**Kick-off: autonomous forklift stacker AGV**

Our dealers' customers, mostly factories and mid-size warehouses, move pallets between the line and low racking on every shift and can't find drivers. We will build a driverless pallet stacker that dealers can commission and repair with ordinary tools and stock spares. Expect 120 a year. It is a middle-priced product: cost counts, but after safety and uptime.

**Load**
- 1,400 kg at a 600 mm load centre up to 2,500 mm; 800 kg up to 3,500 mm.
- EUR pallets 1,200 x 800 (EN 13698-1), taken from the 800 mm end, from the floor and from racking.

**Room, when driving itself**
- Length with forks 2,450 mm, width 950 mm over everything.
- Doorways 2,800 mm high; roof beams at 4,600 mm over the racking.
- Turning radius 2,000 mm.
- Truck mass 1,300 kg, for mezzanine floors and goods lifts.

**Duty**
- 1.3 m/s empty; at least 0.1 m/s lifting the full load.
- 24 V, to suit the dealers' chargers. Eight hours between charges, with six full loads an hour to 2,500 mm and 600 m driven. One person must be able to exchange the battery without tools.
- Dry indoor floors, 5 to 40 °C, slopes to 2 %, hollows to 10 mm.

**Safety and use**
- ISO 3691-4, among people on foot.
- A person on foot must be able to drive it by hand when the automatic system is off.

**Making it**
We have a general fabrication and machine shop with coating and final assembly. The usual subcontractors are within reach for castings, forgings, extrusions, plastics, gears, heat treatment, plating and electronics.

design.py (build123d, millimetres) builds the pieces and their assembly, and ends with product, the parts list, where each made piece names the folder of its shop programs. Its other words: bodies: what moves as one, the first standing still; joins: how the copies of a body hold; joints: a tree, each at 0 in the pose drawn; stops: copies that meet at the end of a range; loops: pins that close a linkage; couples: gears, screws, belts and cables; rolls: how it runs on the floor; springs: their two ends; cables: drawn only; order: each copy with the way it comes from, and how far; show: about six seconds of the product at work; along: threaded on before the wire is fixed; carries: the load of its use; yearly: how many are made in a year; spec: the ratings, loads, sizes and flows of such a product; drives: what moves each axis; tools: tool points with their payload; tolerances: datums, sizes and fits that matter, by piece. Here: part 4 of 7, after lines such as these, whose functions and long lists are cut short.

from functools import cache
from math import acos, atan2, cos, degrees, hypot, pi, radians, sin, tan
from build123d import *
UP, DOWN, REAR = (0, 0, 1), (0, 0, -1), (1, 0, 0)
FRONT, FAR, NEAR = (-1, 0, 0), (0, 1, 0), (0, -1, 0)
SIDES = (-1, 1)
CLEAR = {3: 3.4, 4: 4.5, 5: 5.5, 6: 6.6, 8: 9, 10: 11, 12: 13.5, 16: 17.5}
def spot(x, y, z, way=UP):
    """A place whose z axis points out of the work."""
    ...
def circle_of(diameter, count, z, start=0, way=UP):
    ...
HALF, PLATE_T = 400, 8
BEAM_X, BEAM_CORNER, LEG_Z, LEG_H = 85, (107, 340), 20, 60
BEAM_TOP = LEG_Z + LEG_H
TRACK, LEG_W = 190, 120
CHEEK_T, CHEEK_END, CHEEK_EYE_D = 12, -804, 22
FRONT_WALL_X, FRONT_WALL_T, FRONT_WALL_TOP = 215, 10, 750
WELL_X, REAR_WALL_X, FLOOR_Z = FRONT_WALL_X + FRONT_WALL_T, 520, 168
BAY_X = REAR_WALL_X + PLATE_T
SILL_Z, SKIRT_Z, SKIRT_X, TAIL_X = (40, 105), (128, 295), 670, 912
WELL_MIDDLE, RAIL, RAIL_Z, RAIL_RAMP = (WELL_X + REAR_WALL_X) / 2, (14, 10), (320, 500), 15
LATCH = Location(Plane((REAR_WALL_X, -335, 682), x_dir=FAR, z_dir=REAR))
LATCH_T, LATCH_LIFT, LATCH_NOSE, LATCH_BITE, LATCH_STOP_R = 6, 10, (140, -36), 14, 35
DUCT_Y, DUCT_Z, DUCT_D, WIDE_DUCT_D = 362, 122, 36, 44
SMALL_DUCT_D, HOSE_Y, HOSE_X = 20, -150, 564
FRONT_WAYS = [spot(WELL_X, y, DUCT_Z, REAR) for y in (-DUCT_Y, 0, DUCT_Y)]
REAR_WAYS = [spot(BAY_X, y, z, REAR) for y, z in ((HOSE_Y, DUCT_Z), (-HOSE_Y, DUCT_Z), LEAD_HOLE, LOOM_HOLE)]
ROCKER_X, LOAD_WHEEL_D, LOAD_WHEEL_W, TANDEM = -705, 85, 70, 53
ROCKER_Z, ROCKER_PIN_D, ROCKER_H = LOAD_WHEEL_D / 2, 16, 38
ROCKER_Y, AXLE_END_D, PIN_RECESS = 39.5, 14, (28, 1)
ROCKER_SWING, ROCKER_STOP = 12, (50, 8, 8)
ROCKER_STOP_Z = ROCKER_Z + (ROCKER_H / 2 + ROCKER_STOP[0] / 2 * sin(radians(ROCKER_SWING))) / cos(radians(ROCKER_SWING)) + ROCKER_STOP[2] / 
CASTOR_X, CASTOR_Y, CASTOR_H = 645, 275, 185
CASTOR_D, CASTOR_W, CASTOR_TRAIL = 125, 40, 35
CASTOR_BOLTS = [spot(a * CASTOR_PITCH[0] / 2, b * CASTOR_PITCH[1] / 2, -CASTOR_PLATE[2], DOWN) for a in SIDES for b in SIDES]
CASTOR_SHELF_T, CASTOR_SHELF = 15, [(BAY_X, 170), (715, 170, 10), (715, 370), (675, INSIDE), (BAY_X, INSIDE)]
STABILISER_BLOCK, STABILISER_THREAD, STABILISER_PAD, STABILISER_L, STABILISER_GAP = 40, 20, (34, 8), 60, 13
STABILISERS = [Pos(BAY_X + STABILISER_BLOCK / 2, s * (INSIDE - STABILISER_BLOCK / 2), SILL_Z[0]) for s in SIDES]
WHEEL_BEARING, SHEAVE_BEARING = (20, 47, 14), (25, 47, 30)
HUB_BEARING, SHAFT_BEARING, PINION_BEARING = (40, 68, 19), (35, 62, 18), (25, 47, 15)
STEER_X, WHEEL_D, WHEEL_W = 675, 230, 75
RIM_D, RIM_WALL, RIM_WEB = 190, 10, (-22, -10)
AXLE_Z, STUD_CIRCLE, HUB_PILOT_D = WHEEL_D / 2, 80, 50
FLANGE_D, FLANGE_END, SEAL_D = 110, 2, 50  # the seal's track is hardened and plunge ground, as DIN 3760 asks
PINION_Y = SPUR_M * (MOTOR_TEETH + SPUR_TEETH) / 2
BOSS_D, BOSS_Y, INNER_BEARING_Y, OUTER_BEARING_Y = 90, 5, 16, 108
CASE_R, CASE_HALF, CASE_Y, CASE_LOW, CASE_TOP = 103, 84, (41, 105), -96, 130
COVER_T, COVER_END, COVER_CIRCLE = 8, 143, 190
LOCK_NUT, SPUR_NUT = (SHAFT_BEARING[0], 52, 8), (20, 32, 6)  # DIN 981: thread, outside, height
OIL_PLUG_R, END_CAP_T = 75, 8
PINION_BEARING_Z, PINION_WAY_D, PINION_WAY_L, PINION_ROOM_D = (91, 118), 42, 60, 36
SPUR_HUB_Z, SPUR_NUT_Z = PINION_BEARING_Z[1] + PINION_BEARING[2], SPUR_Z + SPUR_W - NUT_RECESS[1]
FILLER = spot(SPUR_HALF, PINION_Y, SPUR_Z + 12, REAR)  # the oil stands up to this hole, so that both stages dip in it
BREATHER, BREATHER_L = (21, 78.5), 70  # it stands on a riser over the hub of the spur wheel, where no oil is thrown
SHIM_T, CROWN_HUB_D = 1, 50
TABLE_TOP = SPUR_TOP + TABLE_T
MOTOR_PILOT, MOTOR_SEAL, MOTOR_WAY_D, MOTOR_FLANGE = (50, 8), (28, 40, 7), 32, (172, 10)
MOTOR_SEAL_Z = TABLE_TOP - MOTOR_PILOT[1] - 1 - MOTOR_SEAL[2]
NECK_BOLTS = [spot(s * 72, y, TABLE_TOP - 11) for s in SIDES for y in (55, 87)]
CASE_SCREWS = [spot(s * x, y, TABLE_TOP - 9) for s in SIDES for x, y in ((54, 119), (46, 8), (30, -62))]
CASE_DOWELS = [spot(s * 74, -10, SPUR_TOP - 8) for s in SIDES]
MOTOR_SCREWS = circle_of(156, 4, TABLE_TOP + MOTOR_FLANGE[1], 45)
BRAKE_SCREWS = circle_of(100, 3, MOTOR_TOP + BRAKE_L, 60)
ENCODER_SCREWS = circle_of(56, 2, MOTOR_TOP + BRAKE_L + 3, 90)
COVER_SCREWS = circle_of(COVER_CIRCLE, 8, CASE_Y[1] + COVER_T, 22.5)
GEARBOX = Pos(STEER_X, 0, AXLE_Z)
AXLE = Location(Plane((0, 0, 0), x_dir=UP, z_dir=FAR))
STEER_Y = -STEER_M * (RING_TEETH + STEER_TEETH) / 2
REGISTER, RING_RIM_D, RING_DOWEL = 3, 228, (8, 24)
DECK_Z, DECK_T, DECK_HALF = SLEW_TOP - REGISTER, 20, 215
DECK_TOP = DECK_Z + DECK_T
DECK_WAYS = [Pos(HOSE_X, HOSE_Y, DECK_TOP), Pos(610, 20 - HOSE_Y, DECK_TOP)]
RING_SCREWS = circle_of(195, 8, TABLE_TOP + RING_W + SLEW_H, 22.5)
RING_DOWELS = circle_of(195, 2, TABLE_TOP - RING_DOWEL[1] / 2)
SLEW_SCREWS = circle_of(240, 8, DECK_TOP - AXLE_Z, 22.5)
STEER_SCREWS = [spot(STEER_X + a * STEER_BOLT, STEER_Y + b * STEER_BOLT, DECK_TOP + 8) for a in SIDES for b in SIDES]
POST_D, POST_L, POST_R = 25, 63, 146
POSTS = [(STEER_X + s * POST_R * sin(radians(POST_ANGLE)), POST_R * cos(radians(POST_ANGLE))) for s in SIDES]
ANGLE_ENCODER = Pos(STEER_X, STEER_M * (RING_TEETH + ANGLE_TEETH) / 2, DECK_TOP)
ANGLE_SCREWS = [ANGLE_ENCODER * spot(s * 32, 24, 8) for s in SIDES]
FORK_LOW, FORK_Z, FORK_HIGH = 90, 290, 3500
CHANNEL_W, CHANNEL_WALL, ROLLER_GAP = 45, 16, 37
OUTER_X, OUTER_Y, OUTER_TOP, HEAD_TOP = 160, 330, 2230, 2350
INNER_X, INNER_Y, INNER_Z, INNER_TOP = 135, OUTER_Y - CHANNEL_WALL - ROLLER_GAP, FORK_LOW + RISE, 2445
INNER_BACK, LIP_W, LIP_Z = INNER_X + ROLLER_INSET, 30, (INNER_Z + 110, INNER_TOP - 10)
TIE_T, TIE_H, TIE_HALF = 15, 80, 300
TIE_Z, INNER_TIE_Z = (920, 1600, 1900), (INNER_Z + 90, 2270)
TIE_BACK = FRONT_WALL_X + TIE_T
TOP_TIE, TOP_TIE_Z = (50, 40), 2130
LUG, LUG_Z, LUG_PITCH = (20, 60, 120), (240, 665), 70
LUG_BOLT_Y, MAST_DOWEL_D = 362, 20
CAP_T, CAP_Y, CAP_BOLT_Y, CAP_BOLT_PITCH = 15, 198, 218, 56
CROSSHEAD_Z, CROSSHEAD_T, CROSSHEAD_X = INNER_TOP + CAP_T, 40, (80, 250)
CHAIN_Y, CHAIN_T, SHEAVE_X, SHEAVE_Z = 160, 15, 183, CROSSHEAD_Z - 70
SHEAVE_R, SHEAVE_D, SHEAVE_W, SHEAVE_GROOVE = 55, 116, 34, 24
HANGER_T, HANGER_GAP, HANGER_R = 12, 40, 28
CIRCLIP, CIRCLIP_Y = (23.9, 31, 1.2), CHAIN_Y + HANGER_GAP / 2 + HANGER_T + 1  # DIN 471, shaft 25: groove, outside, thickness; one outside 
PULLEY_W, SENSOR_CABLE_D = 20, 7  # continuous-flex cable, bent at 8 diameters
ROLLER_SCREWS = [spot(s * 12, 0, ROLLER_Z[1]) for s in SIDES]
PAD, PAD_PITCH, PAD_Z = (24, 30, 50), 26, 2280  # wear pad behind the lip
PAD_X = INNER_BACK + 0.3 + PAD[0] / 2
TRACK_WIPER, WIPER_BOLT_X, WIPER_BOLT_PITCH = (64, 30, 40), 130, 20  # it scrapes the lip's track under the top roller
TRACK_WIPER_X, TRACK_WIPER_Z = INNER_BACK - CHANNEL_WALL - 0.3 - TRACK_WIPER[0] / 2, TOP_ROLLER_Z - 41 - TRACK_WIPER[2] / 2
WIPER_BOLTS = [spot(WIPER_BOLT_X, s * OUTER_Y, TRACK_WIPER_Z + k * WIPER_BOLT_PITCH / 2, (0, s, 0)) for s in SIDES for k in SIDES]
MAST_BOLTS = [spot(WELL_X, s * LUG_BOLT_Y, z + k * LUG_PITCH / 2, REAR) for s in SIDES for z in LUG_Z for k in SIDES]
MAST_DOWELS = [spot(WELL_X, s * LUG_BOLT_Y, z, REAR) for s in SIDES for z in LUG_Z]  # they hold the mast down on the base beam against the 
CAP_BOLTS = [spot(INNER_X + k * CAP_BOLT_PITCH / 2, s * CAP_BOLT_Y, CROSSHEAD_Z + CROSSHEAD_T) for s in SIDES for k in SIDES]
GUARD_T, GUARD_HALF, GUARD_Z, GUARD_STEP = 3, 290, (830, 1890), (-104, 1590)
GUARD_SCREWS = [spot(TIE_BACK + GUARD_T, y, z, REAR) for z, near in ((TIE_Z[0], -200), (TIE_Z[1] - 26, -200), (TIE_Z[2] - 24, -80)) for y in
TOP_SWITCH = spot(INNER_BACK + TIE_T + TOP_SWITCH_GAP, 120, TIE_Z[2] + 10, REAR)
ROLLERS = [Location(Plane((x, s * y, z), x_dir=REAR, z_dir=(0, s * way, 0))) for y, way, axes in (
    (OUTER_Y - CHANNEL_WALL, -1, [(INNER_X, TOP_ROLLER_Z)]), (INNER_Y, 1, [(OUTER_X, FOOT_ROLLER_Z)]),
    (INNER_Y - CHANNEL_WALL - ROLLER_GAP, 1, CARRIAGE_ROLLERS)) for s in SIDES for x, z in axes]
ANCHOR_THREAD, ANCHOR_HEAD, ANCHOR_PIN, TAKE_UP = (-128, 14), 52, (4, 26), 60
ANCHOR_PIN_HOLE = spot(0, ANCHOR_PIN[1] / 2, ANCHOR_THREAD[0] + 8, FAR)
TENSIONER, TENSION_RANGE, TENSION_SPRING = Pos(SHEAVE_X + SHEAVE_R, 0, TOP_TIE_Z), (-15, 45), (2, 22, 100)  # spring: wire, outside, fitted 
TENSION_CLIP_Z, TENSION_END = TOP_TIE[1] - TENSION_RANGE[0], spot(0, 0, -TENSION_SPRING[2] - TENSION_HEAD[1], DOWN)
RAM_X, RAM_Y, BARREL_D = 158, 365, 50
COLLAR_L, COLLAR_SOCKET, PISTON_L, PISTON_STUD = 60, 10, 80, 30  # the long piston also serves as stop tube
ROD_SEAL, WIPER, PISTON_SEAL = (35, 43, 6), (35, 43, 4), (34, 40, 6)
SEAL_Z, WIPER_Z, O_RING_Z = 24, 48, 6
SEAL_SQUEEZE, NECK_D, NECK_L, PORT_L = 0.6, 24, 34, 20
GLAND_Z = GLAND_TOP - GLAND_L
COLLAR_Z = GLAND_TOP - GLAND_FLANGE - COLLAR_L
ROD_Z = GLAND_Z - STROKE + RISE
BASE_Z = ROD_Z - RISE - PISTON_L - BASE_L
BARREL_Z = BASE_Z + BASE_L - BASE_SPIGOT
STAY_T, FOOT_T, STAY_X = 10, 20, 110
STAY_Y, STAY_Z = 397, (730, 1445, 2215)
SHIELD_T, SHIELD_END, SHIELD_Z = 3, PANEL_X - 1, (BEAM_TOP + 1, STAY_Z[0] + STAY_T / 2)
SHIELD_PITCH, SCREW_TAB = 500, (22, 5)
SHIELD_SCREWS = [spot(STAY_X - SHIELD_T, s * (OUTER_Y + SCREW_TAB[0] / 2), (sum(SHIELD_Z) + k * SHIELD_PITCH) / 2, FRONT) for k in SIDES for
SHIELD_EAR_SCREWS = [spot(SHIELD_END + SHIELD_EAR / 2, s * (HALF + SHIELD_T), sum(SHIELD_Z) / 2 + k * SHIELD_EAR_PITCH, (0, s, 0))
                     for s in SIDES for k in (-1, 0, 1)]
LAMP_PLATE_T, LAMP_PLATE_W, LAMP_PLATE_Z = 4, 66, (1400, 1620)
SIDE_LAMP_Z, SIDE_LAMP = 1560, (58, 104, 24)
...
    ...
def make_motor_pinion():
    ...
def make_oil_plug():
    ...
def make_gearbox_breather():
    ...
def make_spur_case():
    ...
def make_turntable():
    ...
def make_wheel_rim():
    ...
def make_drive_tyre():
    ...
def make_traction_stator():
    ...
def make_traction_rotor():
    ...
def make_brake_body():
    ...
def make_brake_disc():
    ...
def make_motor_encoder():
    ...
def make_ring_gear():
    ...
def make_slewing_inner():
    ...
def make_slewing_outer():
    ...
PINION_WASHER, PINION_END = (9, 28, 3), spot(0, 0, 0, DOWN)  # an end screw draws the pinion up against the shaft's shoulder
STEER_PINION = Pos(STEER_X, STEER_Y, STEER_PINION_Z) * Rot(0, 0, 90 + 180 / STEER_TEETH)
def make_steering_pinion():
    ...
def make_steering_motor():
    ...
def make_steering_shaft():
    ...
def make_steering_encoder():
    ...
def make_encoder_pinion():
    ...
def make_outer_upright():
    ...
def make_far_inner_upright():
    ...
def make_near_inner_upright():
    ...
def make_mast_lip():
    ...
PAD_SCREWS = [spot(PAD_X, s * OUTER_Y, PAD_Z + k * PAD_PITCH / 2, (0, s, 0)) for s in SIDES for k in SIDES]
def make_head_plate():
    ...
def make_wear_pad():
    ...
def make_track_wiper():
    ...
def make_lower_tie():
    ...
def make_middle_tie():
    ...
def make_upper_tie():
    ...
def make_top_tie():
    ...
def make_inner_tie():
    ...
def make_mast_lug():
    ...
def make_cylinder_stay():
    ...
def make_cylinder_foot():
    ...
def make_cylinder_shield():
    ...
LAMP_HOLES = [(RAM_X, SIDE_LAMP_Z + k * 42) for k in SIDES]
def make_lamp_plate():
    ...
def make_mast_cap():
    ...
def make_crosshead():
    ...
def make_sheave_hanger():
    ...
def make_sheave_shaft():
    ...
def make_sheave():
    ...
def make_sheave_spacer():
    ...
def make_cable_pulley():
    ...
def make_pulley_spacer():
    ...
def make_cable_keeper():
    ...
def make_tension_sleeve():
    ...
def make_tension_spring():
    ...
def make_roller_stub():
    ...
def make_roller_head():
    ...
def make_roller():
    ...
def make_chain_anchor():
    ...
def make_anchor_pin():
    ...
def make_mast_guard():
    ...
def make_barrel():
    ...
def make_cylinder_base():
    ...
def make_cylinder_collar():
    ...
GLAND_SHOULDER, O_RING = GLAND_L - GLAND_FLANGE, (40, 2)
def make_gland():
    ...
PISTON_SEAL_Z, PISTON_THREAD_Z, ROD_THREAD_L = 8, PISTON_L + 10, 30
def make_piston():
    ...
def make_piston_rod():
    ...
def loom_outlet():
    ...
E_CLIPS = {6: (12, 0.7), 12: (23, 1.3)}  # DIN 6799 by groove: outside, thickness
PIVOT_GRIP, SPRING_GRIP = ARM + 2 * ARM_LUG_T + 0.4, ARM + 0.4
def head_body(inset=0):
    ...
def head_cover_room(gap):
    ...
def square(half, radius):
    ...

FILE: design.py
GRIPS = [Pos(GRIP_X, 0, 0) * Rot(0, 0, 90 - 90 * s) for s in SIDES]


@cache
def make_grip():
    (near, far), (low, high) = GRIP_Y, GRIP_Z
    with BuildPart() as grip:
        with BuildSketch(side(near)):
            with Locations((0, high)):
                Circle(GRIP_D / 2)
                Circle(GRIP_D / 2 - GRIP_WALL, mode=Mode.SUBTRACT)
        sweep(path=across(0) * path([(near, high), (far, high, GRIP_R), (far, low, GRIP_R), (near, low)]))
        holes([spot(GRIP_D / 2, GRIP_SCREW_Y, high, REAR)], CLEAR[4], GRIP_D)
    return grip.part


@cache
def make_insert():
    with BuildPart() as insert:
        lathe([(4, -INSERT_L), (INSERT_D, -INSERT_L), (INSERT_D, 0), (4, 0)])
    return insert.part


def head_cover_hollow():
    """The room in the cover; a rib holds the throttle on its lands."""
    with BuildPart() as hollow:
        add(head_body(HEAD_WALL))
        extrude(head_cover_room(HEAD_WALL), -40, mode=Mode.INTERSECT)
        extrude(across(HEAD_SPLIT) * oblong(-60, 60, THROTTLE_Z - 2, THROTTLE_Z + 2), -40, mode=Mode.SUBTRACT)
        for screw in HEAD_COVER_SCREWS:
            extrude(across(HEAD_SPLIT) * oblong(-7, 7, screw.position.Z - 7, screw.position.Z + 7.5), -40, mode=Mode.SUBTRACT)
        holes(HEAD_BUTTONS, 21, 20 + BUTTON_BOSS, -20)
    return hollow.part


@cache
def make_head_cover():
    with BuildPart() as cover:
        add(head_body())
        extrude(head_cover_room(0.3), -40, mode=Mode.INTERSECT)
        add(head_cover_hollow(), mode=Mode.SUBTRACT)
        holes(HEAD_COVER_SCREWS, CLEAR[4], 4)
        holes(HEAD_COVER_SCREWS, 9, 30, -30)
        holes(HEAD_BUTTONS, 12.3, BUTTON_BOSS)
        holes(HEAD_BUTTONS, 17, 20, -20)
    return cover.part


THROTTLE_AXIS = (HEAD_SPLIT + 6, 0, THROTTLE_Z)


@cache
def make_throttle():
    depth, width, height = THROTTLE
    with BuildPart() as throttle:
        extrude(across(-6) * oblong(-width / 2, width / 2, -height / 2, height / 2, 3), depth)
        rod(8.2, -width, width, [spot(0, 0, 0, FAR)], Mode.SUBTRACT)
    return throttle.part


@cache
def make_butterfly():
    with BuildPart() as butterfly:
        rod(8, -WING_Y[1], WING_Y[1], [spot(0, 0, 0, FAR)])
        for y in (WING_Y[1], -WING_Y[0]):
            extrude(side(y) * outline([(-34, 0, 8), (0, -26, 8), (26, 0, 8), (0, 30, 8)]), WING_Y[1] - WING_Y[0])
    return butterfly.part


@cache
def make_belly_button():
    with BuildPart() as button:  # its paddle wraps over the head's rear edge, so that it meets the operator first at every angle of the tiller
        lathe([(0, -25), (16, -25), (16, 0), (30, 0), (30, 8), (0, 8)])
        extrude(side() * outline([(-31, 6), (50, 6, 6), (50, -22), (58, -22, 4), (58, 16, 14), (10, 23, 60), (-29, 20, 8)]), BELLY_W / 2, both=True)
    return button.part


@cache
def make_tiller_button():
    with BuildPart() as button:
        lathe([(0, -18), (12, -18), (12, 0), (16, 0), (16, 4), (11, 4), (11, 9, 1), (0, 9)])
    return button.part


# Scanner bracket and lamps

@cache
def make_bracket_plate():
    with BuildPart() as plate:
        extrude(across(BRACKET_X) * oblong(-BRACKET_HALF, BRACKET_HALF, TOP_TIE_Z + 10, BRACKET_Z[1], 8), PLATE_T)
    return plate.part


@cache
def make_scanner_bracket():
    (low, top), radius, start = BRACKET_Z, 2 * BRACKET_T + 1, BRACKET_X + PLATE_T
    with BuildPart() as bracket:
        extrude(across(start) * strip([(BRACKET_HALF, low), (BRACKET_HALF, top, radius), (-BRACKET_HALF, top, radius), (-BRACKET_HALF, low)], BRACKET_T),
                BRACKET_END - start)
        extrude(side() * outline([(BRACKET_END - BRACKET_CUT, low), (BRACKET_END, low), (BRACKET_END, low + BRACKET_CUT)]), BRACKET_HALF, both=True,
                mode=Mode.SUBTRACT)
        holes(NAV_SCREWS + BRACKET_SCREWS, CLEAR[5], BRACKET_T)
        holes(SPOT_SCREWS, CLEAR[5], BRACKET_T, 3)
        holes([BRACKET_WAY], GROMMET_HOLE, BRACKET_T)
    return bracket.part


@cache
def make_bracket_spacer():
    half = BRACKET_HALF - BRACKET_T
    with BuildPart() as spacer:
        rod(BRACKET_SPACER_D, -half, half)
        tapped([spot(0, 0, s * half, (0, 0, s)) for s in SIDES], 5, 12)
    return spacer.part


@cache
def make_scanner_hoop():
    half = HOOP_SPAN / 2
    with BuildPart() as hoop:
        extrude(side() * strip([(half, 0), (half, HOOP_H, HOOP_R), (-half, HOOP_H, HOOP_R), (-half, 0)], BRACKET_T), HOOP_W / 2, both=True)
        holes([Pos(0, 0, HOOP_H) * p for p in BEACON_SCREWS], CLEAR[5], BRACKET_T)
    return hoop.part


@cache
def make_navigation_scanner():
    with BuildPart() as scanner:
        lathe([(0, 0), (NAV_D + 12, 0), (NAV_D + 12, 42, 4), (NAV_D, 42), (NAV_D, 100), (NAV_D - 8, 102), (NAV_D - 4, NAV_H - 15), (NAV_D, NAV_H - 14),
               (NAV_D, NAV_H, 4), (0, NAV_H)])
        holes([spot(0, p.position.Y, 0, DOWN) for p in NAV_SCREWS], 5, 10)
    return scanner.part


@cache
def make_beacon():
    with BuildPart() as beacon:
        lathe([(0, 0), (BEACON_D, 0), (BEACON_D, 12), (BEACON_D - 6, 12), (BEACON_D - 10, BEACON_H, 10), (0, BEACON_H)])
        holes(BEACON_SCREWS, 5, 11, BRACKET_T)
    return beacon.part


SPOT_AIM = Pos(SPOT_LAMP[0], 0, SPOT_LAMP[1]) * Rot(0, 90 + SPOT_DIP, 0)


@cache
def make_spot_lamp():
    (x, z), deck, half = SPOT_LAMP, BRACKET_Z[1], SPOT_D / 2
    with BuildPart() as lamp:
        rod(SPOT_D, -SPOT_L / 2, SPOT_L / 2, [SPOT_AIM])
        rod(SPOT_D - 24, -SPOT_L / 2 - 12, 0, [SPOT_AIM])
        for s in SIDES:  # its own swivel stirrup
            extrude(side(s * (half + 1)) * outline([(BRACKET_END - 26, deck), (BRACKET_END, deck), (x + 14, z - 8, 6), (x, z + 14, 6),
                                                    (BRACKET_END - 26, deck + 10)]), 2, both=True)
            extrude(level(deck) * oblong(BRACKET_END - 26, BRACKET_END, s * 22, s * half), 3)
        holes(SPOT_SCREWS, CLEAR[5], 3)
    return lamp.part


@cache
def make_spot_lens():
    with BuildPart() as lens:
        lathe([(0, SPOT_L / 2), (SPOT_D + 6, SPOT_L / 2), (SPOT_D + 6, SPOT_L / 2 + 16), (SPOT_D - 30, SPOT_L / 2 + 26), (0, SPOT_L / 2 + 28)])
    return lens.part


@cache
def make_side_lamp():
    width, height, depth = SIDE_LAMP
    with BuildPart() as lamp:
        extrude(oblong(-width / 2, width / 2, -height / 2, height / 2, 22), 6)
        extrude(oblong(-width / 2 + 3, width / 2 - 3, 18 - height / 2, height / 2 - 18, 20), depth, taper=12)
        holes([Pos(0, z - SIDE_LAMP_Z, 6) for _, z in LAMP_HOLES], CLEAR[4], 6)
    return lamp.part


# Control box

def box_line(gap=0):
    (x0, x1), (z0, z1), radius = BOX_X, BOX_Z, 3 * BOX_T
    return shifted([(x0, z0), (x1 - BOX_LOW_CUT, z0, radius), (x1, z0 + BOX_LOW_CUT, radius), (x1, z1, radius), (x0 + BOX_CUT, z1, radius),
                    (x0 + 2, z1 - BOX_CUT + 2)], gap)


@cache
def make_box_shell():
    with BuildPart() as shell:
        extrude(side(BOX_Y[1]) * strip(box_line(), BOX_T), BOX_Y[1] - BOX_Y[0])
    return shell.part


BOX_FOOT_TOP = BOX_Z[1] - BOX_CUT + 0.9


@cache
def make_box_foot():
    with BuildPart() as foot:
        extrude(across(BOX_X[0]) * oblong(*BOX_Y, BOX_Z[0] + BOX_T, BOX_FOOT_TOP), BOX_FOOT_T)
        holes(BOX_SCREWS, 8, BOX_FOOT_T, TIE_T)
        tapped(DOOR_EDGE_SCREWS, 5, 9, DOOR_T)
    return foot.part


@cache
def make_box_back():
    inner, x = box_line(BOX_T), BOX_X[0] + BOX_FOOT_T
    with BuildPart() as back:
        extrude(side(BOX_Y[1]) * outline([(x, inner[0][1]), *inner[1:-1], (x, inner[-1][1] + x - inner[-1][0])]), BOX_BACK_T)
        holes(BOX_UNIT_SCREWS, CLEAR[4], BOX_BACK_T)
        holes(BOX_WAYS, GROMMET_HOLE, BOX_BACK_T)
        holes([ANTENNA], CLEAR[6], BOX_BACK_T)
        holes([BOARD * Pos(*p) for p in BOARD_HOLES], 4.2, BOX_BACK_T)
    return back.part


@cache
def make_door_tab():
    size, thickness = SCREW_TAB
    with BuildPart() as tab:
        extrude(oblong(-size / 2, size / 2, -size / 2, size / 2, 2), -thickness)
        holes([Location()], 5, thickness)
    return tab.part


@cache
def make_box_door():
    with BuildPart() as door:
        extrude(side(BOX_Y[0]) * outline([*box_line()[:-1], (BOX_X[0], BOX_Z[1] - BOX_CUT)]), DOOR_T)
        holes(DOOR_SCREWS + DOOR_EDGE_SCREWS, CLEAR[5], DOOR_T)
        holes(DOOR_BUTTONS, BUTTON_HOLE, DOOR_T)
        holes(DISPLAY_SCREWS, CLEAR[4], DOOR_T)
        holes([DISPLAY[0]], 16, DOOR_T)
    return door.part


@cache
def make_signal_board():
    with BuildPart() as board:
        extrude(oblong(-BOARD_L / 2, BOARD_L / 2, -BOARD_W / 2, BOARD_W / 2), BOARD_T)
        holes([Pos(*p, BOARD_T) for p in BOARD_HOLES], 3.2, BOARD_T)
    return board.part


@cache
def make_controller_plate():
    with BuildPart() as plate:
        extrude(across(BAY_X) * oblong(*PLATE_Y, *PLATE_Z, 6), PLATE_T)
        holes(PLATE_SCREWS, CLEAR[6], PLATE_T)
        holes([p for name in PLATE_UNITS for p in EAR_SCREWS[name]], 5, PLATE_T, 5)
    return plate.part


# Bought units

@cache
def make_box_unit(name):
    _, width, height, depth = BOX_UNITS[name]
    with BuildPart() as unit:
        extrude(oblong(-width / 2, width / 2, -height / 2, height / 2, 3), depth)
        with Locations((0, 6, depth)), GridLocations(10, 0, int(width / 10) - 1, 1):
            Box(4, height - 26, 6, mode=Mode.SUBTRACT)  # cooling ribs
        with Locations((0, 8 - height / 2, depth)), GridLocations(22, 0, max(int(width / 26), 1), 1):
            Box(16, 9, 12)  # keyed sockets
        holes([spot(0, k * (height / 2 - 10), 0, DOWN) for k in SIDES], 4, 8)
    return unit.part


def terminal(name, k):
    """The top of a power stud, on the unit."""
    _, width, height, depth, count = EARED_UNITS[name]
    return ((k - (count - 1) / 2) * width / count, height / 2 - 14, depth + 10)


@cache
def make_eared_unit(name):
    _, width, height, depth, count = EARED_UNITS[name]
    with BuildPart() as unit:
        extrude(oblong(-width / 2 - EAR, width / 2 + EAR, -height / 2, height / 2, 4), 5)
        extrude(disc(width) if name == "Horn" else oblong(-width / 2, width / 2, -height / 2, height / 2, 5), depth, taper=2)
        if count:
            rod(10, -10, 0, [Pos(*terminal(name, k)) for k in range(count)])
        if count == 5:  # signal plug
            extrude(level(depth) * oblong(-28, 28, 8 - height / 2, 30 - height / 2, 3), 14)
        if name == "Safety module":
            rod(SOCKET_D, 0, SOCKET_L, MODULE_SOCKETS)
        if name == "Battery plug":
            rod(14, 0, 25, PLUG_PINS)
            rod(10, -2, 10, PLUG_STUDS)
            rod(SOCKET_D, 0, 12, [SIGNAL_PIN])
            rod(SOCKET_D, -3, SOCKET_L, [SIGNAL_SOCKET])
        if name == "Charging contacts":
            with Locations((-26, 0, depth), (26, 0, depth)):
                Box(38, 54, 6)
        holes([Pos(k * (width + EAR) / 2, 0, 5) for k in SIDES], CLEAR[5], 5)
    return unit.part


@cache
def make_display():
    _, width, height, depth = DISPLAY
    with BuildPart() as display:
        extrude(oblong(-width / 2, width / 2, -height / 2, height / 2, 3), depth)
        extrude(level(depth) * oblong(5 - width / 2, width / 2 - 5, 20 - height / 2, height / 2 - 20, 2), -0.5, mode=Mode.SUBTRACT)
        holes([DISPLAY[0].inverse() * p for p in DISPLAY_SCREWS], 4, 5, DOOR_T)
    return display.part


def panel_device(head):
    lathe([(0, -42), (20, -42), (20, -16), (22, -16), (22, 0), *head])


@cache
def make_stop_button():
    with BuildPart() as button:
        panel_device([(30, 0), (30, 8), (18, 10), (18, 22), (42, 22), (42, 32), (30, 38), (0, 39)])
    return button.part


@cache
def make_reset_button():
    with BuildPart() as button:
        panel_device([(30, 0), (30, 9, 1), (23, 9), (23, 12, 1), (0, 12)])
    return button.part


@cache
def make_key_switch():
    with BuildPart() as switch:
        panel_device([(30, 0), (30, 6, 1), (0, 6)])
        extrude(level(6) * oblong(-4, 4, -1, 1), -5, mode=Mode.SUBTRACT)
    return switch.part


@cache
def make_sounder():
    with BuildPart() as sounder:
        panel_device([(80, 0), (80, 10), (68, 22), (40, 28), (22, 28), (22, 24), (0, 24)])
    return sounder.part


@cache
def make_button_nut():
    with BuildPart() as nut:
        sleeve(22, 29, -6, 0, [0.5])
    return nut.part


@cache
def make_antenna():
    with BuildPart() as antenna:
        lathe([(0, -8), (6, -8), (6, 0), (18, 0), (18, 8), (12, 14), (10, 70, 2), (0, 70)])
    return antenna.part


@cache
def make_proximity_switch(thread, length):
    with BuildPart() as switch:
        lathe([(0, 0), (thread, 0, 0.5), (thread, length), (thread - 3, length), (thread - 3, length + 6), (0, length + 6)])
    return switch.part


@cache
def make_manifold():
    depth, width, height = MANIFOLD
    with BuildPart() as manifold:
        Box(*MANIFOLD, align=(Align.CENTER, Align.CENTER, Align.MIN))
        rod(36, 0, 55, [spot(8, width / 2, height / 2, FAR)])  # lowering valve with its coil
        rod(20, 0, 18, [spot(x, width / 2, height / 2, FAR) for x in (-62, -36)])  # pressure ports
        rod(24, 0, 12, [spot(depth / 2, 40, height / 2, REAR)])  # relief valve
        rod(TANK_NECK[0] - 0.2, 0, -TANK_NECK[1])
        extrude(level(-TANK_NECK[1]) * oblong(-34, 34, -40, 40, 14), -80)  # gear pump
        lathe([(0, -100), (14, -100), (14, 32 - TANK_H), (56, 32 - TANK_H), (56, 12 - TANK_H), (0, 12 - TANK_H)])  # suction pipe and strainer
        holes([PACK.inverse() * p for p in PACK_BOLTS], 10, 22, PLATE_T)
        holes(PUMP_SCREWS, 6, 14, PUMP_FLANGE[1])
        holes(TANK_SCREWS, 6, 15)
        holes([PRESSURE_SENSOR], 12, 14)
    return manifold.part


@cache
def make_pressure_sensor():
    with BuildPart() as sensor:
        lathe([(0, -12), (12, -12, 0.8), (12, 0), (18, 0), (18, 28, 1), (12, 28), (12, 36), (0, 36)])
        extrude(hexagon(19), 8)
    return sensor.part


@cache
def make_pump_motor():
    z = MANIFOLD[2]
    with BuildPart() as motor:
        lathe([(0, z), (PUMP_MOTOR_D, z), (PUMP_MOTOR_D, z + PUMP_MOTOR_L - 35), (PUMP_MOTOR_D + 3, z + PUMP_MOTOR_L - 35),
               (PUMP_MOTOR_D + 3, z + PUMP_MOTOR_L, 6), (0, z + PUMP_MOTOR_L)])
        extrude(level(z) * oblong(*[s * PUMP_FLANGE[0] / 2 for s in SIDES * 2], 10), PUMP_FLANGE[1])
        holes(PUMP_SCREWS, CLEAR[6], PUMP_FLANGE[1])
        rod(50, z + 60, z + 130, [Pos(0, PUMP_MOTOR_D / 2 + 20)])  # pump contactor
        rod(10, -12, 0, [*CONTACTOR_STUDS, PUMP_MINUS])
        for place in (CONTACTOR_STUDS[1], PUMP_MINUS):  # insulated straps to the brush gear
            extrude(place * Pos(0, 0, -10) * oblong(-8, 8, -35, 8), 4)
    return motor.part


@cache
def make_oil_tank():
    filler = Pos(TANK_SHIFT[0] + TANK / 2, 25, -42)
    with BuildPart() as tank:
        for gap, mode in ((0, Mode.ADD), (TANK_WALL, Mode.SUBTRACT)):
            extrude(Pos(*TANK_SHIFT, -TANK_NECK[1] - gap) * square(TANK / 2 - gap, TANK_CORNER - gap), TANK_NECK[1] + 2 * gap - TANK_H, mode=mode)
            rod(TANK_NECK[0] + 2 * (TANK_WALL - gap), 0, -TANK_NECK[1] - gap, mode=mode)
        rod(26, 0, 18, [filler * spot(0, 0, 0, REAR)])
        rod(34, -16, 36, [filler * Pos(20, 0)])  # filler elbow with its breather cap
        holes(TANK_SCREWS, CLEAR[6], 2 * TANK_WALL)
    return tank.part


@cache
def make_battery():
    depth, width, height = BATTERY
    half, own, (plug, plug_w, plug_h, plug_depth, _) = depth / 2, BATTERY_PLACE.inverse(), BATTERY_PLUG
    reach, top = LATCH_NOSE[0], LATCH_NOSE[1] + LATCH_BITE
    with BuildPart() as battery:
        extrude(side() * outline([(-half, 0), (half, 0), (half, height - 25), (half - 22, height), (22 - half, height), (-half, height - 25)]), width / 2,
                both=True)
        extrude(level(BATTERY_LID) * oblong(-half - 1, half + 1, 6 - width / 2, width), height, mode=Mode.SUBTRACT)
        extrude(side() * outline([(-50, height + 1), (-30, height - 36, 20), (50, height - 36, 20), (70, height + 1)]), width, mode=Mode.SUBTRACT)  # hand notch
        for s in SIDES:  # oval charging sockets
            with BuildSketch(side(s * width / 2)):
                with Locations((0, height - 112)):
                    Ellipse(48, 26)
                    Ellipse(40, 18, mode=Mode.SUBTRACT)
            extrude(amount=3, both=True, mode=Mode.SUBTRACT)
        extrude(own * plug * Pos(0, 0, plug_depth) * oblong(-plug_w / 2, plug_w / 2, -plug_h / 2 - 6, plug_h / 2 - 2, 1), 70)  # its half of the plug
        holes([own * plug * p for p in (*PLUG_PINS, SIGNAL_PIN)], 14.4, 26, -26)
        # The lug for the latch also keeps out a battery that is turned round
        extrude(own * LATCH * Pos(0, 0, -2) * outline([(reach + 0.6, top - 20), (reach + 40, top - 20), (reach + 40, top), (reach + 3.1, top)]), -14)
    return battery.part


# Standard parts

@cache
def make_bearing_ring(size, outer):
    bore, outside, width = size
    split_d = round(bore + 0.32 * (outside - bore), 1)
    with BuildPart() as ring:
        sleeve(*((split_d + 0.6, outside) if outer else (bore, split_d)), 0, width, [0.6])
    return ring.part


@cache
def make_seal(size, inward=0, outward=0):
    """Drawn free: its lip stands so far into what it seals on."""
    with BuildPart() as seal:
        sleeve(size[0] - 2 * inward, size[1] + 2 * outward, 0, size[2], [0.4])
    return seal.part


@cache
def make_grommet(hole, wall):
    bore, lip, half, end = hole - 7, hole + 4, wall / 2 + 0.1, wall / 2 + 2.5
    with BuildPart() as grommet:
        lathe([(bore, -end), (lip, -end, 1), (lip, -half), (hole, -half), (hole, half), (lip, half), (lip, end, 1), (bore, end)])
    return grommet.part


def grommets(name):
    places, hole, wall = GROMMETS[name]
    return [place * Pos(0, 0, -wall / 2) * make_grommet(hole, wall) for place in places]


@cache
def make_cable_gland():
    with BuildPart() as gland:
        lathe([(0, -8), (16, -8), (16, 0), (15.2, 0), (15.2, 5.5), (21.2, 5.5), (21.2, 19), (15.2, 25), (0, 25)])
        extrude(hexagon(19), 3.5)
        rod(SENSOR_CABLE_D + 0.2, -8, 25, mode=Mode.SUBTRACT)
    return gland.part


@cache
def make_washer(bore, outside, thickness):
    with BuildPart() as washer:
        sleeve(bore, outside, 0, thickness)
    return washer.part


@cache
def make_end_cap():
    with BuildPart() as cap:
        rod(SHAFT_BEARING[1], 0, END_CAP_T)
    return cap.part


@cache
def make_o_ring():
    with BuildPart() as ring:
        Torus((O_RING[0] + O_RING[1]) / 2, O_RING[1] / 2)
    return ring.part


@cache
def make_clip(groove, outside, thickness, mouth):
    with BuildPart() as clip:
        extrude(disc(outside) - disc(groove) - oblong(0, outside, -mouth / 2, mouth / 2), thickness)
    return clip.part


@cache
def make_key(seat):
    diameter, width, length, z = seat
    with BuildPart() as key:
        with BuildSketch(across(diameter / 2 - KEYS[width][1])):
            with Locations((0, z)):
                SlotOverall(length, width, rotation=90)
        extrude(amount=KEYS[width][0])
    return key.part


@cache
def make_dowel(diameter, length):
    with BuildPart() as dowel:
        lathe([(0, 0), (diameter, 0, 0.6), (diameter, length, 0.6), (0, length)])
    return dowel.part


@cache
def make_standoff():
    with BuildPart() as standoff:
        sleeve(3, 4.2, 0, STANDOFF_L)
    return standoff.part


def hexagon(flats):
    with BuildSketch() as sketch:
        RegularPolygon(flats / 2, 6, major_radius=False)
    return sketch.sketch


HEX_FLATS, HEX_HEAD = {5: 8, 6: 10, 8: 13, 10: 16, 12: 18, 16: 24, 20: 30, 24: 36}, {5: 3.5, 8: 5.3, 10: 6.4, 12: 7.5, 16: 10}
CAP_HEAD, BUTTON_HEAD = {3: 5.5, 4: 7, 5: 8.5, 6: 10, 8: 13, 10: 16}, {4: 7.6, 5: 9.5, 6: 10.5, 8: 14}


@cache
def make_nut(thread, height):
    with BuildPart() as nut:
        extrude(hexagon(HEX_FLATS[thread]) - disc(thread), height)
    return nut.part


@cache
def make_lock_nut(thread, outside, height):
    with BuildPart() as nut:
        lathe([(thread, 0), ((thread + outside) / 2, 0), (outside, 2), (outside, height), (thread, height)])
        with PolarLocations(outside / 2, 4):
            Box(4, 5, 3 * height, mode=Mode.SUBTRACT)
    return nut.part


@cache
def make_screw(standard, d, length):
    top = {"ISO4762": d, "ISO7380": 0.55 * d}.get(standard, 0)
    with BuildPart() as fastener:
        lathe([(0, -length), (d, -length, min(0.12 * d, 0.6)), (d, 0), (0, 0)])
        if standard == "ISO4017":
            extrude(hexagon(HEX_FLATS[d]), HEX_HEAD[d])
        elif standard == "ISO4762":
            lathe([(0, 0), (CAP_HEAD[d], 0), (CAP_HEAD[d], top, 0.1 * d), (0, top)])
        elif standard == "ISO7380":
            lathe([(0, 0), (BUTTON_HEAD[d], 0), (BUTTON_HEAD[d], 0.08 * d), (0.8 * BUTTON_HEAD[d], 0.35 * d), (0.8 * d, top), (0, top)])
        elif standard == "ISO10642":
            lathe([(0, 0), (2.24 * d, 0), (d, -0.62 * d), (0, -0.62 * d)])
        if standard != "ISO4017":
            extrude(level(top) * hexagon(0.8 * d if standard == "ISO4762" else 0.55 * d), -0.4 * d, mode=Mode.SUBTRACT)
    return fastener.part


def screws(name, places, frame=Location()):
    return [frame * place * make_screw(*SCREWS[name]) for place in places]


# Places of the copies

def pair(z, x=0, y=0):
    """Near and far place of a piece that is symmetric about its own z = 0."""
    return [Pos(x, -y, z) * Rot(180, 0, 0), Pos(x, y, z)]


def flanks(y, x=0, z=0):
    return [Pos(x, s * y, z) for s in SIDES]


ROCKERS = [Pos(ROCKER_X, s * TRACK, ROCKER_Z) for s in SIDES]
ALONG_Y = Rot(-90, 0, 0)
LOAD_WHEELS = [rocker * Pos(k * TANDEM, 0, 0) * ALONG_Y for rocker in ROCKERS for k in SIDES]
WHEEL_SIDES = [wheel * Rot(turn, 0, 0) for wheel in LOAD_WHEELS for turn in (180, 0)]
CASTORS = flanks(CASTOR_Y, CASTOR_X, CASTOR_H)
CASTOR_AXLE = Pos(CASTOR_TRAIL, 0, CASTOR_D / 2 - CASTOR_H) * ALONG_Y
WHEEL = GEARBOX * AXLE
PINION = GEARBOX * Pos(0, PINION_Y, 0)
ROTOR = GEARBOX * Rot(0, 0, 270)
RAMS = flanks(RAM_Y, RAM_X)
SHEAVES = [spot(SHEAVE_X, s * CHAIN_Y, SHEAVE_Z, (0, s, 0)) for s in SIDES]
CROSS_SHAFT = Pos(SHEAVE_X, 0, SHEAVE_Z) * ALONG_Y
HANGERS = [Pos(SHEAVE_X, s * CHAIN_Y + k * (HANGER_GAP + HANGER_T) / 2, SHEAVE_Z) for s in SIDES for k in SIDES]
ANCHOR_SEATS = [*flanks(CHAIN_Y, SHEAVE_X + SHEAVE_R, TOP_TIE_Z + TOP_TIE[1]), *flanks(CHAIN_Y, SHEAVE_X - SHEAVE_R, BAR_Z + BAR[1])]
ANCHORS = [seat * Pos(0, 0, out) for seat, out in zip(ANCHOR_SEATS, (0, 0, TAKE_UP, TAKE_UP))]
SWITCH_NUTS = [*[TILLER * p * Pos(0, 0, -BUTTON_BOSS - 6) for p in HEAD_BUTTONS], TOP_SWITCH * Pos(0, 0, TIE_BACK - TOP_SWITCH.position.X)]
CAM_SWITCH_PLACE = TILLER * spot(CAM_SWITCH[0], YOKE_GAP / 2 + YOKE_T, CAM_SWITCH[1], NEAR)
ANCHOR_GRIPS = [TOP_TIE[1], TOP_TIE[1], BAR[1], BAR[1]]
FORKS = flanks(TRACK, 0, FORK_Z)
SIDE_LAMPS = [Location(Plane((RAM_X, s * (STAY_Y + LAMP_PLATE_T), SIDE_LAMP_Z), x_dir=(-s, 0, 0), z_dir=(0, s, 0))) for s in SIDES]
SCANNERS = flanks(SCANNER_Y, SCANNER_X, BUMPER_Z[1] - BUMPER_T)
PANEL_DEVICES = [(place, DOOR_T) for place in DOOR_BUTTONS] + [(place, COVER_WALL) for place in (HOOD_STOP, HOOD_KEY, HOOD_SELECTOR)]
PIVOT_PIN = TILLER * spot(0, -PIVOT_GRIP / 2 + 0.2, PIVOT_Z, FAR)
SPRING_PIN = TILLER * spot(SPRING_HEAD[0], -SPRING_GRIP / 2 + 0.2, SPRING_HEAD[1], FAR)
COVER_FIXINGS = [*LID_SCREWS, *HOOD_SCREWS, *DECK_SCREWS, *[p * Pos(0, 0, SLEEVE_L - GUARD_T) for p in GUARD_SCREWS]]
GROMMETS = {  # places, hole, wall
    "Grommet": ([*BOX_WAYS, BRACKET_WAY, loom_outlet()], GROMMET_HOLE, COVER_WALL),
    "Front grommet": (FRONT_WAYS, DUCT_D, FRONT_WALL_T),
    "Rear grommet": (REAR_WAYS, WIDE_DUCT_D, PLATE_T),
    "Deck grommet": (DECK_WAYS, DUCT_D, DECK_T),
    "Skirt grommet": ([skirt_way(s) for s in SIDES], SMALL_DUCT_D, PLATE_T),
    "Carriage grommet": (CARRIAGE_WAYS, SMALL_DUCT_D, BACK_T),
}
NUT_H, THIN_NUT_H, WHEEL_NUT_H = 14.8, 8, 10.8


def unit(name):
    return BOX_UNITS[name][0] * make_box_unit(name) if name in BOX_UNITS else EARED_UNITS[name][0] * make_eared_unit(name)

if __name__ == "__main__":
    assembly = Compound(children=[
        Location() * make_base_beam(),  # Base beam-1
        *[Pos(0, s * TRACK + k * (LEG_W - CHEEK_T) / 2, 0) * make_leg_cheek() for s in SIDES for k in SIDES],  # Leg cheek
        *[p * make_leg_nose() for p in flanks(TRACK, CHEEK_END, LEG_Z + 2)],  # Leg nose
        *[Pos(ROCKER_X, s * TRACK + k * (LEG_W / 2 - CHEEK_T - ROCKER_STOP[1] / 2), ROCKER_STOP_Z) * make_rocker_stop() for s in SIDES for k in SIDES],  # Rocker stop
        Location() * make_front_bulkhead(),  # Front bulkhead-1
        Location() * make_rear_bulkhead(),  # Rear bulkhead-1
        Location() * make_battery_floor(),  # Battery floor-1
        *[Pos(REAR_WALL_X, 0, z) * Rot(0, 180, 0) * make_battery_rail() for z in RAIL_Z],  # Battery rail
        Pos(0, PLATE_T / 2 - HALF, 0) * make_near_panel(),  # Near side panel-1
        Pos(0, HALF - PLATE_T / 2, 0) * make_far_panel(),  # Far side panel-1
        Location() * make_sill(),  # Sill-1
        Location() * make_rear_skirt(),  # Rear skirt-1
        Location() * make_tiller_shelf(),  # Tiller shelf-1
        *[p * make_castor_shelf() for p in pair(CASTOR_H + CASTOR_SHELF_T / 2)],  # Castor shelf
        *[p * make_deck_web() for p in flanks(DECK_HALF - 12)],  # Deck web
        Location() * make_deck(),  # Deck-1
        *[Pos(x, y, DECK_Z - POST_L) * make_stop_post() for x, y in POSTS],  # Steering stop
        Location() * make_cover_bridge(),  # Cover bridge-1
        Pos(TAIL_X + TAB[0] / 2, 0, BUMPER_Z[1] - BUMPER_T) * make_bumper_tab(),  # Bumper tab-1
        *[p * make_stabiliser_block() for p in STABILISERS],  # Stabiliser block
        *[p * Pos(0, 0, STABILISER_GAP - SILL_Z[0]) * make_stabiliser() for p in STABILISERS],  # Stabiliser
        *[p * spot(0, 0, 0, DOWN) * make_nut(STABILISER_THREAD, 10) for p in STABILISERS],  # Stabiliser nut

        *[p * Pos(0, k * (ROCKER_Y + PLATE_T / 2), 0) * ALONG_Y * make_rocker() for p in ROCKERS for k in SIDES],  # Rocker
        *[p * ALONG_Y * make_rocker_pin() for p in ROCKERS],  # Rocker pin
        *screws("Pin screw", [p * Pos(0, k * (LEG_W - CHEEK_T) / 2, ROCKER_PIN_D / 2 + 12) for p in ROCKERS for k in SIDES]),  # Pin screw
        *[p * make_load_axle() for p in LOAD_WHEELS],  # Load axle
        *[p * make_load_wheel() for p in LOAD_WHEELS],  # Load wheel
        *[p * make_axle_spacer() for p in WHEEL_SIDES],  # Axle spacer
        *[p * Pos(0, 0, LOAD_WHEEL_W / 2 - WHEEL_BEARING[2]) * make_bearing_ring(WHEEL_BEARING, False) for p in WHEEL_SIDES],  # Wheel bearing inner
        *[p * Pos(0, 0, LOAD_WHEEL_W / 2 - WHEEL_BEARING[2]) * make_bearing_ring(WHEEL_BEARING, True) for p in WHEEL_SIDES],  # Wheel bearing outer
        *[p * make_castor_plate() for p in CASTORS],  # Castor plate
        *[p * make_castor_fork() for p in CASTORS],  # Castor fork
        *[p * make_castor_arm() for p in CASTORS],  # Castor arm
        *[p * CASTOR_AXLE * make_castor_wheel() for p in CASTORS],  # Castor wheel
        *screws("Castor bolt", [castor * p for castor in CASTORS for p in CASTOR_BOLTS]),  # Castor bolt

        GEARBOX * make_bevel_case(),  # Bevel case-1
        WHEEL * make_bearing_cover(),  # Bearing cover-1
        *screws("Cover screw", COVER_SCREWS, WHEEL),  # Cover screw
        WHEEL * Pos(-OIL_PLUG_R, 0, CASE_Y[1] + COVER_T) * make_oil_plug(),  # Oil plug-1
        WHEEL * Pos(0, 0, COVER_END - END_CAP_T) * make_end_cap(),  # End cap-1
        WHEEL * Pos(0, 0, BOSS_Y + 1.5) * make_seal((SEAL_D, HUB_BEARING[1], 8)),  # Wheel seal-1
        WHEEL * Pos(0, 0, INNER_BEARING_Y) * make_bearing_ring(HUB_BEARING, False),  # Hub bearing inner-1
        WHEEL * Pos(0, 0, INNER_BEARING_Y) * make_bearing_ring(HUB_BEARING, True),  # Hub bearing outer-1
        WHEEL * Pos(0, 0, OUTER_BEARING_Y) * make_bearing_ring(SHAFT_BEARING, False),  # Shaft bearing inner-1
        WHEEL * Pos(0, 0, OUTER_BEARING_Y) * make_bearing_ring(SHAFT_BEARING, True),  # Shaft bearing outer-1
        WHEEL * make_wheel_shaft(),  # Wheel shaft-1
        WHEEL * make_crown_spacer(),  # Crown spacer-1
        WHEEL * make_crown_wheel(),  # Crown wheel-1
        WHEEL * Pos(0, 0, OUTER_BEARING_Y - SHIM_T) * make_washer(SHAFT_BEARING[0] + 0.1, 45, SHIM_T),  # Crown shim-1
        WHEEL * Pos(0, 0, LOCK_NUT_Y) * make_lock_nut(*LOCK_NUT),  # Lock nut-1
        WHEEL * make_wheel_rim(),  # Wheel rim-1
        WHEEL * make_drive_tyre(),  # Drive tyre-1
        *[WHEEL * p * make_wheel_stud() for p in circle_of(STUD_CIRCLE, 5, RIM_WEB[1], way=DOWN)],  # Wheel stud
        *[WHEEL * p * make_nut(12, WHEEL_NUT_H) for p in circle_of(STUD_CIRCLE, 5, RIM_WEB[0], way=DOWN)],  # Wheel nut
        PINION * make_bevel_pinion(),  # Bevel pinion-1
        PINION * Pos(0, 0, PINION_BEARING_Z[0] - SHIM_T) * make_washer(PINION_BEARING[0] + 0.1, 31, SHIM_T),  # Pinion shim-1
        *[PINION * Pos(0, 0, z) * make_bearing_ring(PINION_BEARING, False) for z in PINION_BEARING_Z],  # Pinion bearing inner
        *[PINION * Pos(0, 0, z) * make_bearing_ring(PINION_BEARING, True) for z in PINION_BEARING_Z],  # Pinion bearing outer
        PINION * make_pinion_spacer(),  # Pinion spacer-1
        PINION * make_cup_spacer(),  # Cup spacer-1
        PINION * make_spur_wheel(),  # Spur wheel-1
        PINION * Pos(0, 0, SPUR_NUT_Z) * make_lock_nut(*SPUR_NUT),  # Spur nut-1
        GEARBOX * make_spur_case(),  # Spur case-1
        GEARBOX * FILLER * make_oil_plug(),  # Filler plug-1
        *screws("Neck bolt", NECK_BOLTS, GEARBOX),  # Neck bolt
        *[GEARBOX * p * make_dowel(6, 16) for p in CASE_DOWELS],  # Case dowel
        GEARBOX * make_turntable(),  # Turntable-1
        GEARBOX * Pos(*BREATHER, TABLE_TOP) * make_gearbox_breather(),  # Gearbox breather-1
        *screws("Case screw", CASE_SCREWS, GEARBOX),  # Case screw
        GEARBOX * Pos(0, 0, MOTOR_SEAL_Z) * make_seal(MOTOR_SEAL),  # Motor seal-1
        GEARBOX * make_traction_stator(),  # Traction stator-1
        ROTOR * make_traction_rotor(),  # Traction rotor-1
        ROTOR * make_motor_pinion(),  # Motor pinion-1
        *screws("Motor screw", MOTOR_SCREWS, GEARBOX),  # Motor screw
        GEARBOX * make_brake_body(),  # Brake body-1
        ROTOR * make_brake_disc(),  # Brake disc-1
        ROTOR * make_key(BRAKE_KEY),  # Brake key-1
        *screws("Brake screw", BRAKE_SCREWS, GEARBOX),  # Brake screw
        GEARBOX * make_motor_encoder(),  # Motor encoder-1
        *screws("Encoder screw", ENCODER_SCREWS, GEARBOX),  # Encoder screw
        GEARBOX * make_ring_gear(),  # Ring gear-1
        *[GEARBOX * p * make_dowel(*RING_DOWEL) for p in RING_DOWELS],  # Ring dowel
        GEARBOX * make_slewing_inner(),  # Slewing inner ring-1
        GEARBOX * make_slewing_outer(),  # Slewing outer ring-1
        *screws("Ring screw", RING_SCREWS, GEARBOX),  # Ring screw
        *screws("Slewing screw", SLEW_SCREWS, GEARBOX),  # Slewing screw
        Pos(STEER_X, STEER_Y, DECK_TOP) * make_steering_motor(),  # Steering motor-1
        STEER_PINION * make_steering_shaft(),  # Steering shaft-1
        STEER_PINION * make_steering_pinion(),  # Steering pinion-1
        STEER_PINION * make_key(STEER_KEY),  # Steering key-1
        STEER_PINION * PINION_END * make_washer(*PINION_WASHER),  # Pinion washer-1
        *screws("Pinion screw", [PINION_END * Pos(0, 0, PINION_WASHER[2])], STEER_PINION),  # Pinion screw
        ANGLE_ENCODER * make_steering_encoder(),  # Steering encoder-1
        ANGLE_ENCODER * make_encoder_pinion(),  # Encoder pinion-1
        *screws("Steering screw", STEER_SCREWS + ANGLE_SCREWS),  # Steering screw
        TOP_SWITCH * make_proximity_switch(12, 70),  # Proximity switch-1

        *[p * make_outer_upright() for p in pair((BEAM_TOP + OUTER_TOP) / 2, OUTER_X, OUTER_Y)],  # Outer upright
        *[Pos(0, y, 0) * make_head_plate() for y in (CHANNEL_WALL - 2 * OUTER_Y, 0)],  # Head plate
        Location() * make_lower_tie(),  # Lower tie-1
        Location() * make_middle_tie(),  # Middle tie-1
        Location() * make_upper_tie(),  # Upper tie-1
        Location() * make_top_tie(),  # Top tie-1
        *[p * make_mast_lug() for z in LUG_Z for p in pair(z)],  # Mast lug
        *[p * make_cylinder_stay() for z in STAY_Z for p in pair(z)],  # Cylinder stay
        *[p * make_cylinder_foot() for p in pair(BASE_Z - FOOT_T / 2)],  # Cylinder foot
        *[p * make_cylinder_shield() for p in pair(sum(SHIELD_Z) / 2)],  # Cylinder shield
        *[p * Pos(0, 0, -SHIELD_T) * make_door_tab() for p in SHIELD_SCREWS],  # Screw tab
        *screws("Shield screw", SHIELD_SCREWS + SHIELD_EAR_SCREWS),  # Shield screw
        *[p * make_lamp_plate() for p in flanks(STAY_Y + LAMP_PLATE_T / 2)],  # Lamp plate
        Location() * make_bracket_plate(),  # Bracket plate-1
        Location() * make_scanner_bracket(),  # Scanner bracket-1
        *[p * ALONG_Y * make_bracket_spacer() for p in BRACKET_SPACERS],  # Bracket spacer
        *screws("Bracket screw", BRACKET_SCREWS),  # Bracket screw
        Pos(NAV_X, 0, BRACKET_Z[1]) * make_scanner_hoop(),  # Scanner hoop-1
        *[p * make_wear_pad() for p in flanks(OUTER_Y - CHANNEL_WALL - PAD[1] / 2, PAD_X, PAD_Z)],  # Wear pad
        *screws("Pad screw", PAD_SCREWS),  # Pad screw
        *[p * make_track_wiper() for p in flanks(OUTER_Y - CHANNEL_WALL - TRACK_WIPER[1] / 2, TRACK_WIPER_X, TRACK_WIPER_Z)],  # Track wiper
        *screws("Wiper bolt", WIPER_BOLTS),  # Wiper bolt
        *screws("Mast bolt", MAST_BOLTS),  # Mast bolt
        *[p * Rot(180, 0, 0) * make_dowel(MAST_DOWEL_D, FRONT_WALL_T + LUG[0]) for p in MAST_DOWELS],  # Mast dowel
        Location() * make_mast_guard(),  # Mast guard-1

        Pos(INNER_X, -INNER_Y, INNER_Z) * make_near_inner_upright(),  # Near inner upright-1
        Pos(INNER_X, INNER_Y, INNER_Z) * make_far_inner_upright(),  # Far inner upright-1
        *[p * make_mast_lip() for p in flanks(INNER_Y + LIP_W / 2, INNER_BACK - CHANNEL_WALL / 2, sum(LIP_Z) / 2)],  # Mast lip
        *[Pos(INNER_BACK + TIE_T / 2, 0, z) * make_inner_tie() for z in INNER_TIE_Z],  # Inner tie
        *[p * make_mast_cap() for p in pair(INNER_TOP + CAP_T / 2)],  # Mast cap
        Location() * make_crosshead(),  # Crosshead-1
        *screws("Crosshead bolt", CAP_BOLTS),  # Crosshead bolt
        *[p * make_sheave_hanger() for p in HANGERS],  # Sheave hanger
        CROSS_SHAFT * make_sheave_shaft(),  # Sheave shaft-1
        *[spot(SHEAVE_X, s * CIRCLIP_Y, SHEAVE_Z, (0, s, 0)) * make_clip(*CIRCLIP, 3) for s in SIDES],  # Circlip
        *screws("Pin screw", [p * spot(0, 0, -SHEAVE_BEARING[0] / 2 - 12, DOWN) for p in HANGERS[::3]]),  # Pin screw
        *[p * make_sheave() for p in SHEAVES],  # Sheave
        *[p * Rot(turn, 0, 0) * make_sheave_spacer() for p in SHEAVES for turn in (180, 0)],  # Sheave spacer
        CROSS_SHAFT * make_cable_pulley(),  # Cable pulley-1
        Pos(SHEAVE_X, 0, CROSSHEAD_Z) * make_cable_keeper(),  # Cable keeper-1
        *[CROSS_SHAFT * Rot(turn, 0, 0) * make_pulley_spacer() for turn in (180, 0)],  # Pulley spacer
        *[p * make_roller_stub() for p in ROLLERS],  # Roller stub
        *[p * make_roller() for p in ROLLERS],  # Roller
        *[p * make_roller_head() for p in ROLLERS],  # Roller bearing inner
        *screws("Roller screw", [p * screw for p in ROLLERS for screw in ROLLER_SCREWS]),  # Roller screw
        *[p * Pos(0, 0, -SHEAVE_BEARING[2] / 2) * make_bearing_ring(SHEAVE_BEARING, False) for p in SHEAVES],  # Sheave bearing inner
        *[p * Pos(0, 0, -SHEAVE_BEARING[2] / 2) * make_bearing_ring(SHEAVE_BEARING, True) for p in SHEAVES],  # Sheave bearing outer
        *[p * make_chain_anchor() for p in ANCHORS],  # Chain anchor
        *[p * make_nut(16, THIN_NUT_H) for p in ANCHOR_SEATS],  # Anchor lock nut
        *[p * Pos(0, 0, -grip - NUT_H) * make_nut(16, NUT_H) for p, grip in zip(ANCHOR_SEATS, ANCHOR_GRIPS)],  # Anchor nut
        *[p * ANCHOR_PIN_HOLE * make_anchor_pin() for p in ANCHORS],  # Anchor pin
        TENSIONER * make_tension_sleeve(),  # Tension sleeve-1
        TENSIONER * Pos(0, 0, -TENSION_SPRING[2]) * make_tension_spring(),  # Tension spring-1
        TENSIONER * Pos(0, 0, TENSION_CLIP_Z) * make_clip(12, *E_CLIPS[12], 10.3),  # Tension clip-1

        *[p * Pos(0, 0, BASE_Z) * make_cylinder_base() for p in RAMS],  # Cylinder base
        *[p * Pos(0, 0, BARREL_Z) * make_barrel() for p in RAMS],  # Cylinder barrel
        *[p * Pos(0, 0, COLLAR_Z) * make_cylinder_collar() for p in RAMS],  # Cylinder collar
        *[p * Pos(0, 0, GLAND_Z) * make_gland() for p in RAMS],  # Gland
        *[p * Pos(0, 0, GLAND_Z + O_RING_Z + 1.4) * make_o_ring() for p in RAMS],  # Gland O-ring
        *[p * Pos(0, 0, GLAND_Z + SEAL_Z) * make_seal(ROD_SEAL, inward=SEAL_SQUEEZE) for p in RAMS],  # Rod seal
        *[p * Pos(0, 0, GLAND_Z + WIPER_Z) * make_seal(WIPER, inward=SEAL_SQUEEZE) for p in RAMS],  # Wiper
        *[p * Pos(0, 0, ROD_Z) * make_piston_rod() for p in RAMS],  # Piston rod
        *[p * Pos(0, 0, ROD_Z - PISTON_L) * make_piston() for p in RAMS],  # Piston
        *[p * Pos(0, 0, ROD_Z - PISTON_L + PISTON_SEAL_Z) * make_seal(PISTON_SEAL, outward=SEAL_SQUEEZE) for p in RAMS],  # Piston seal
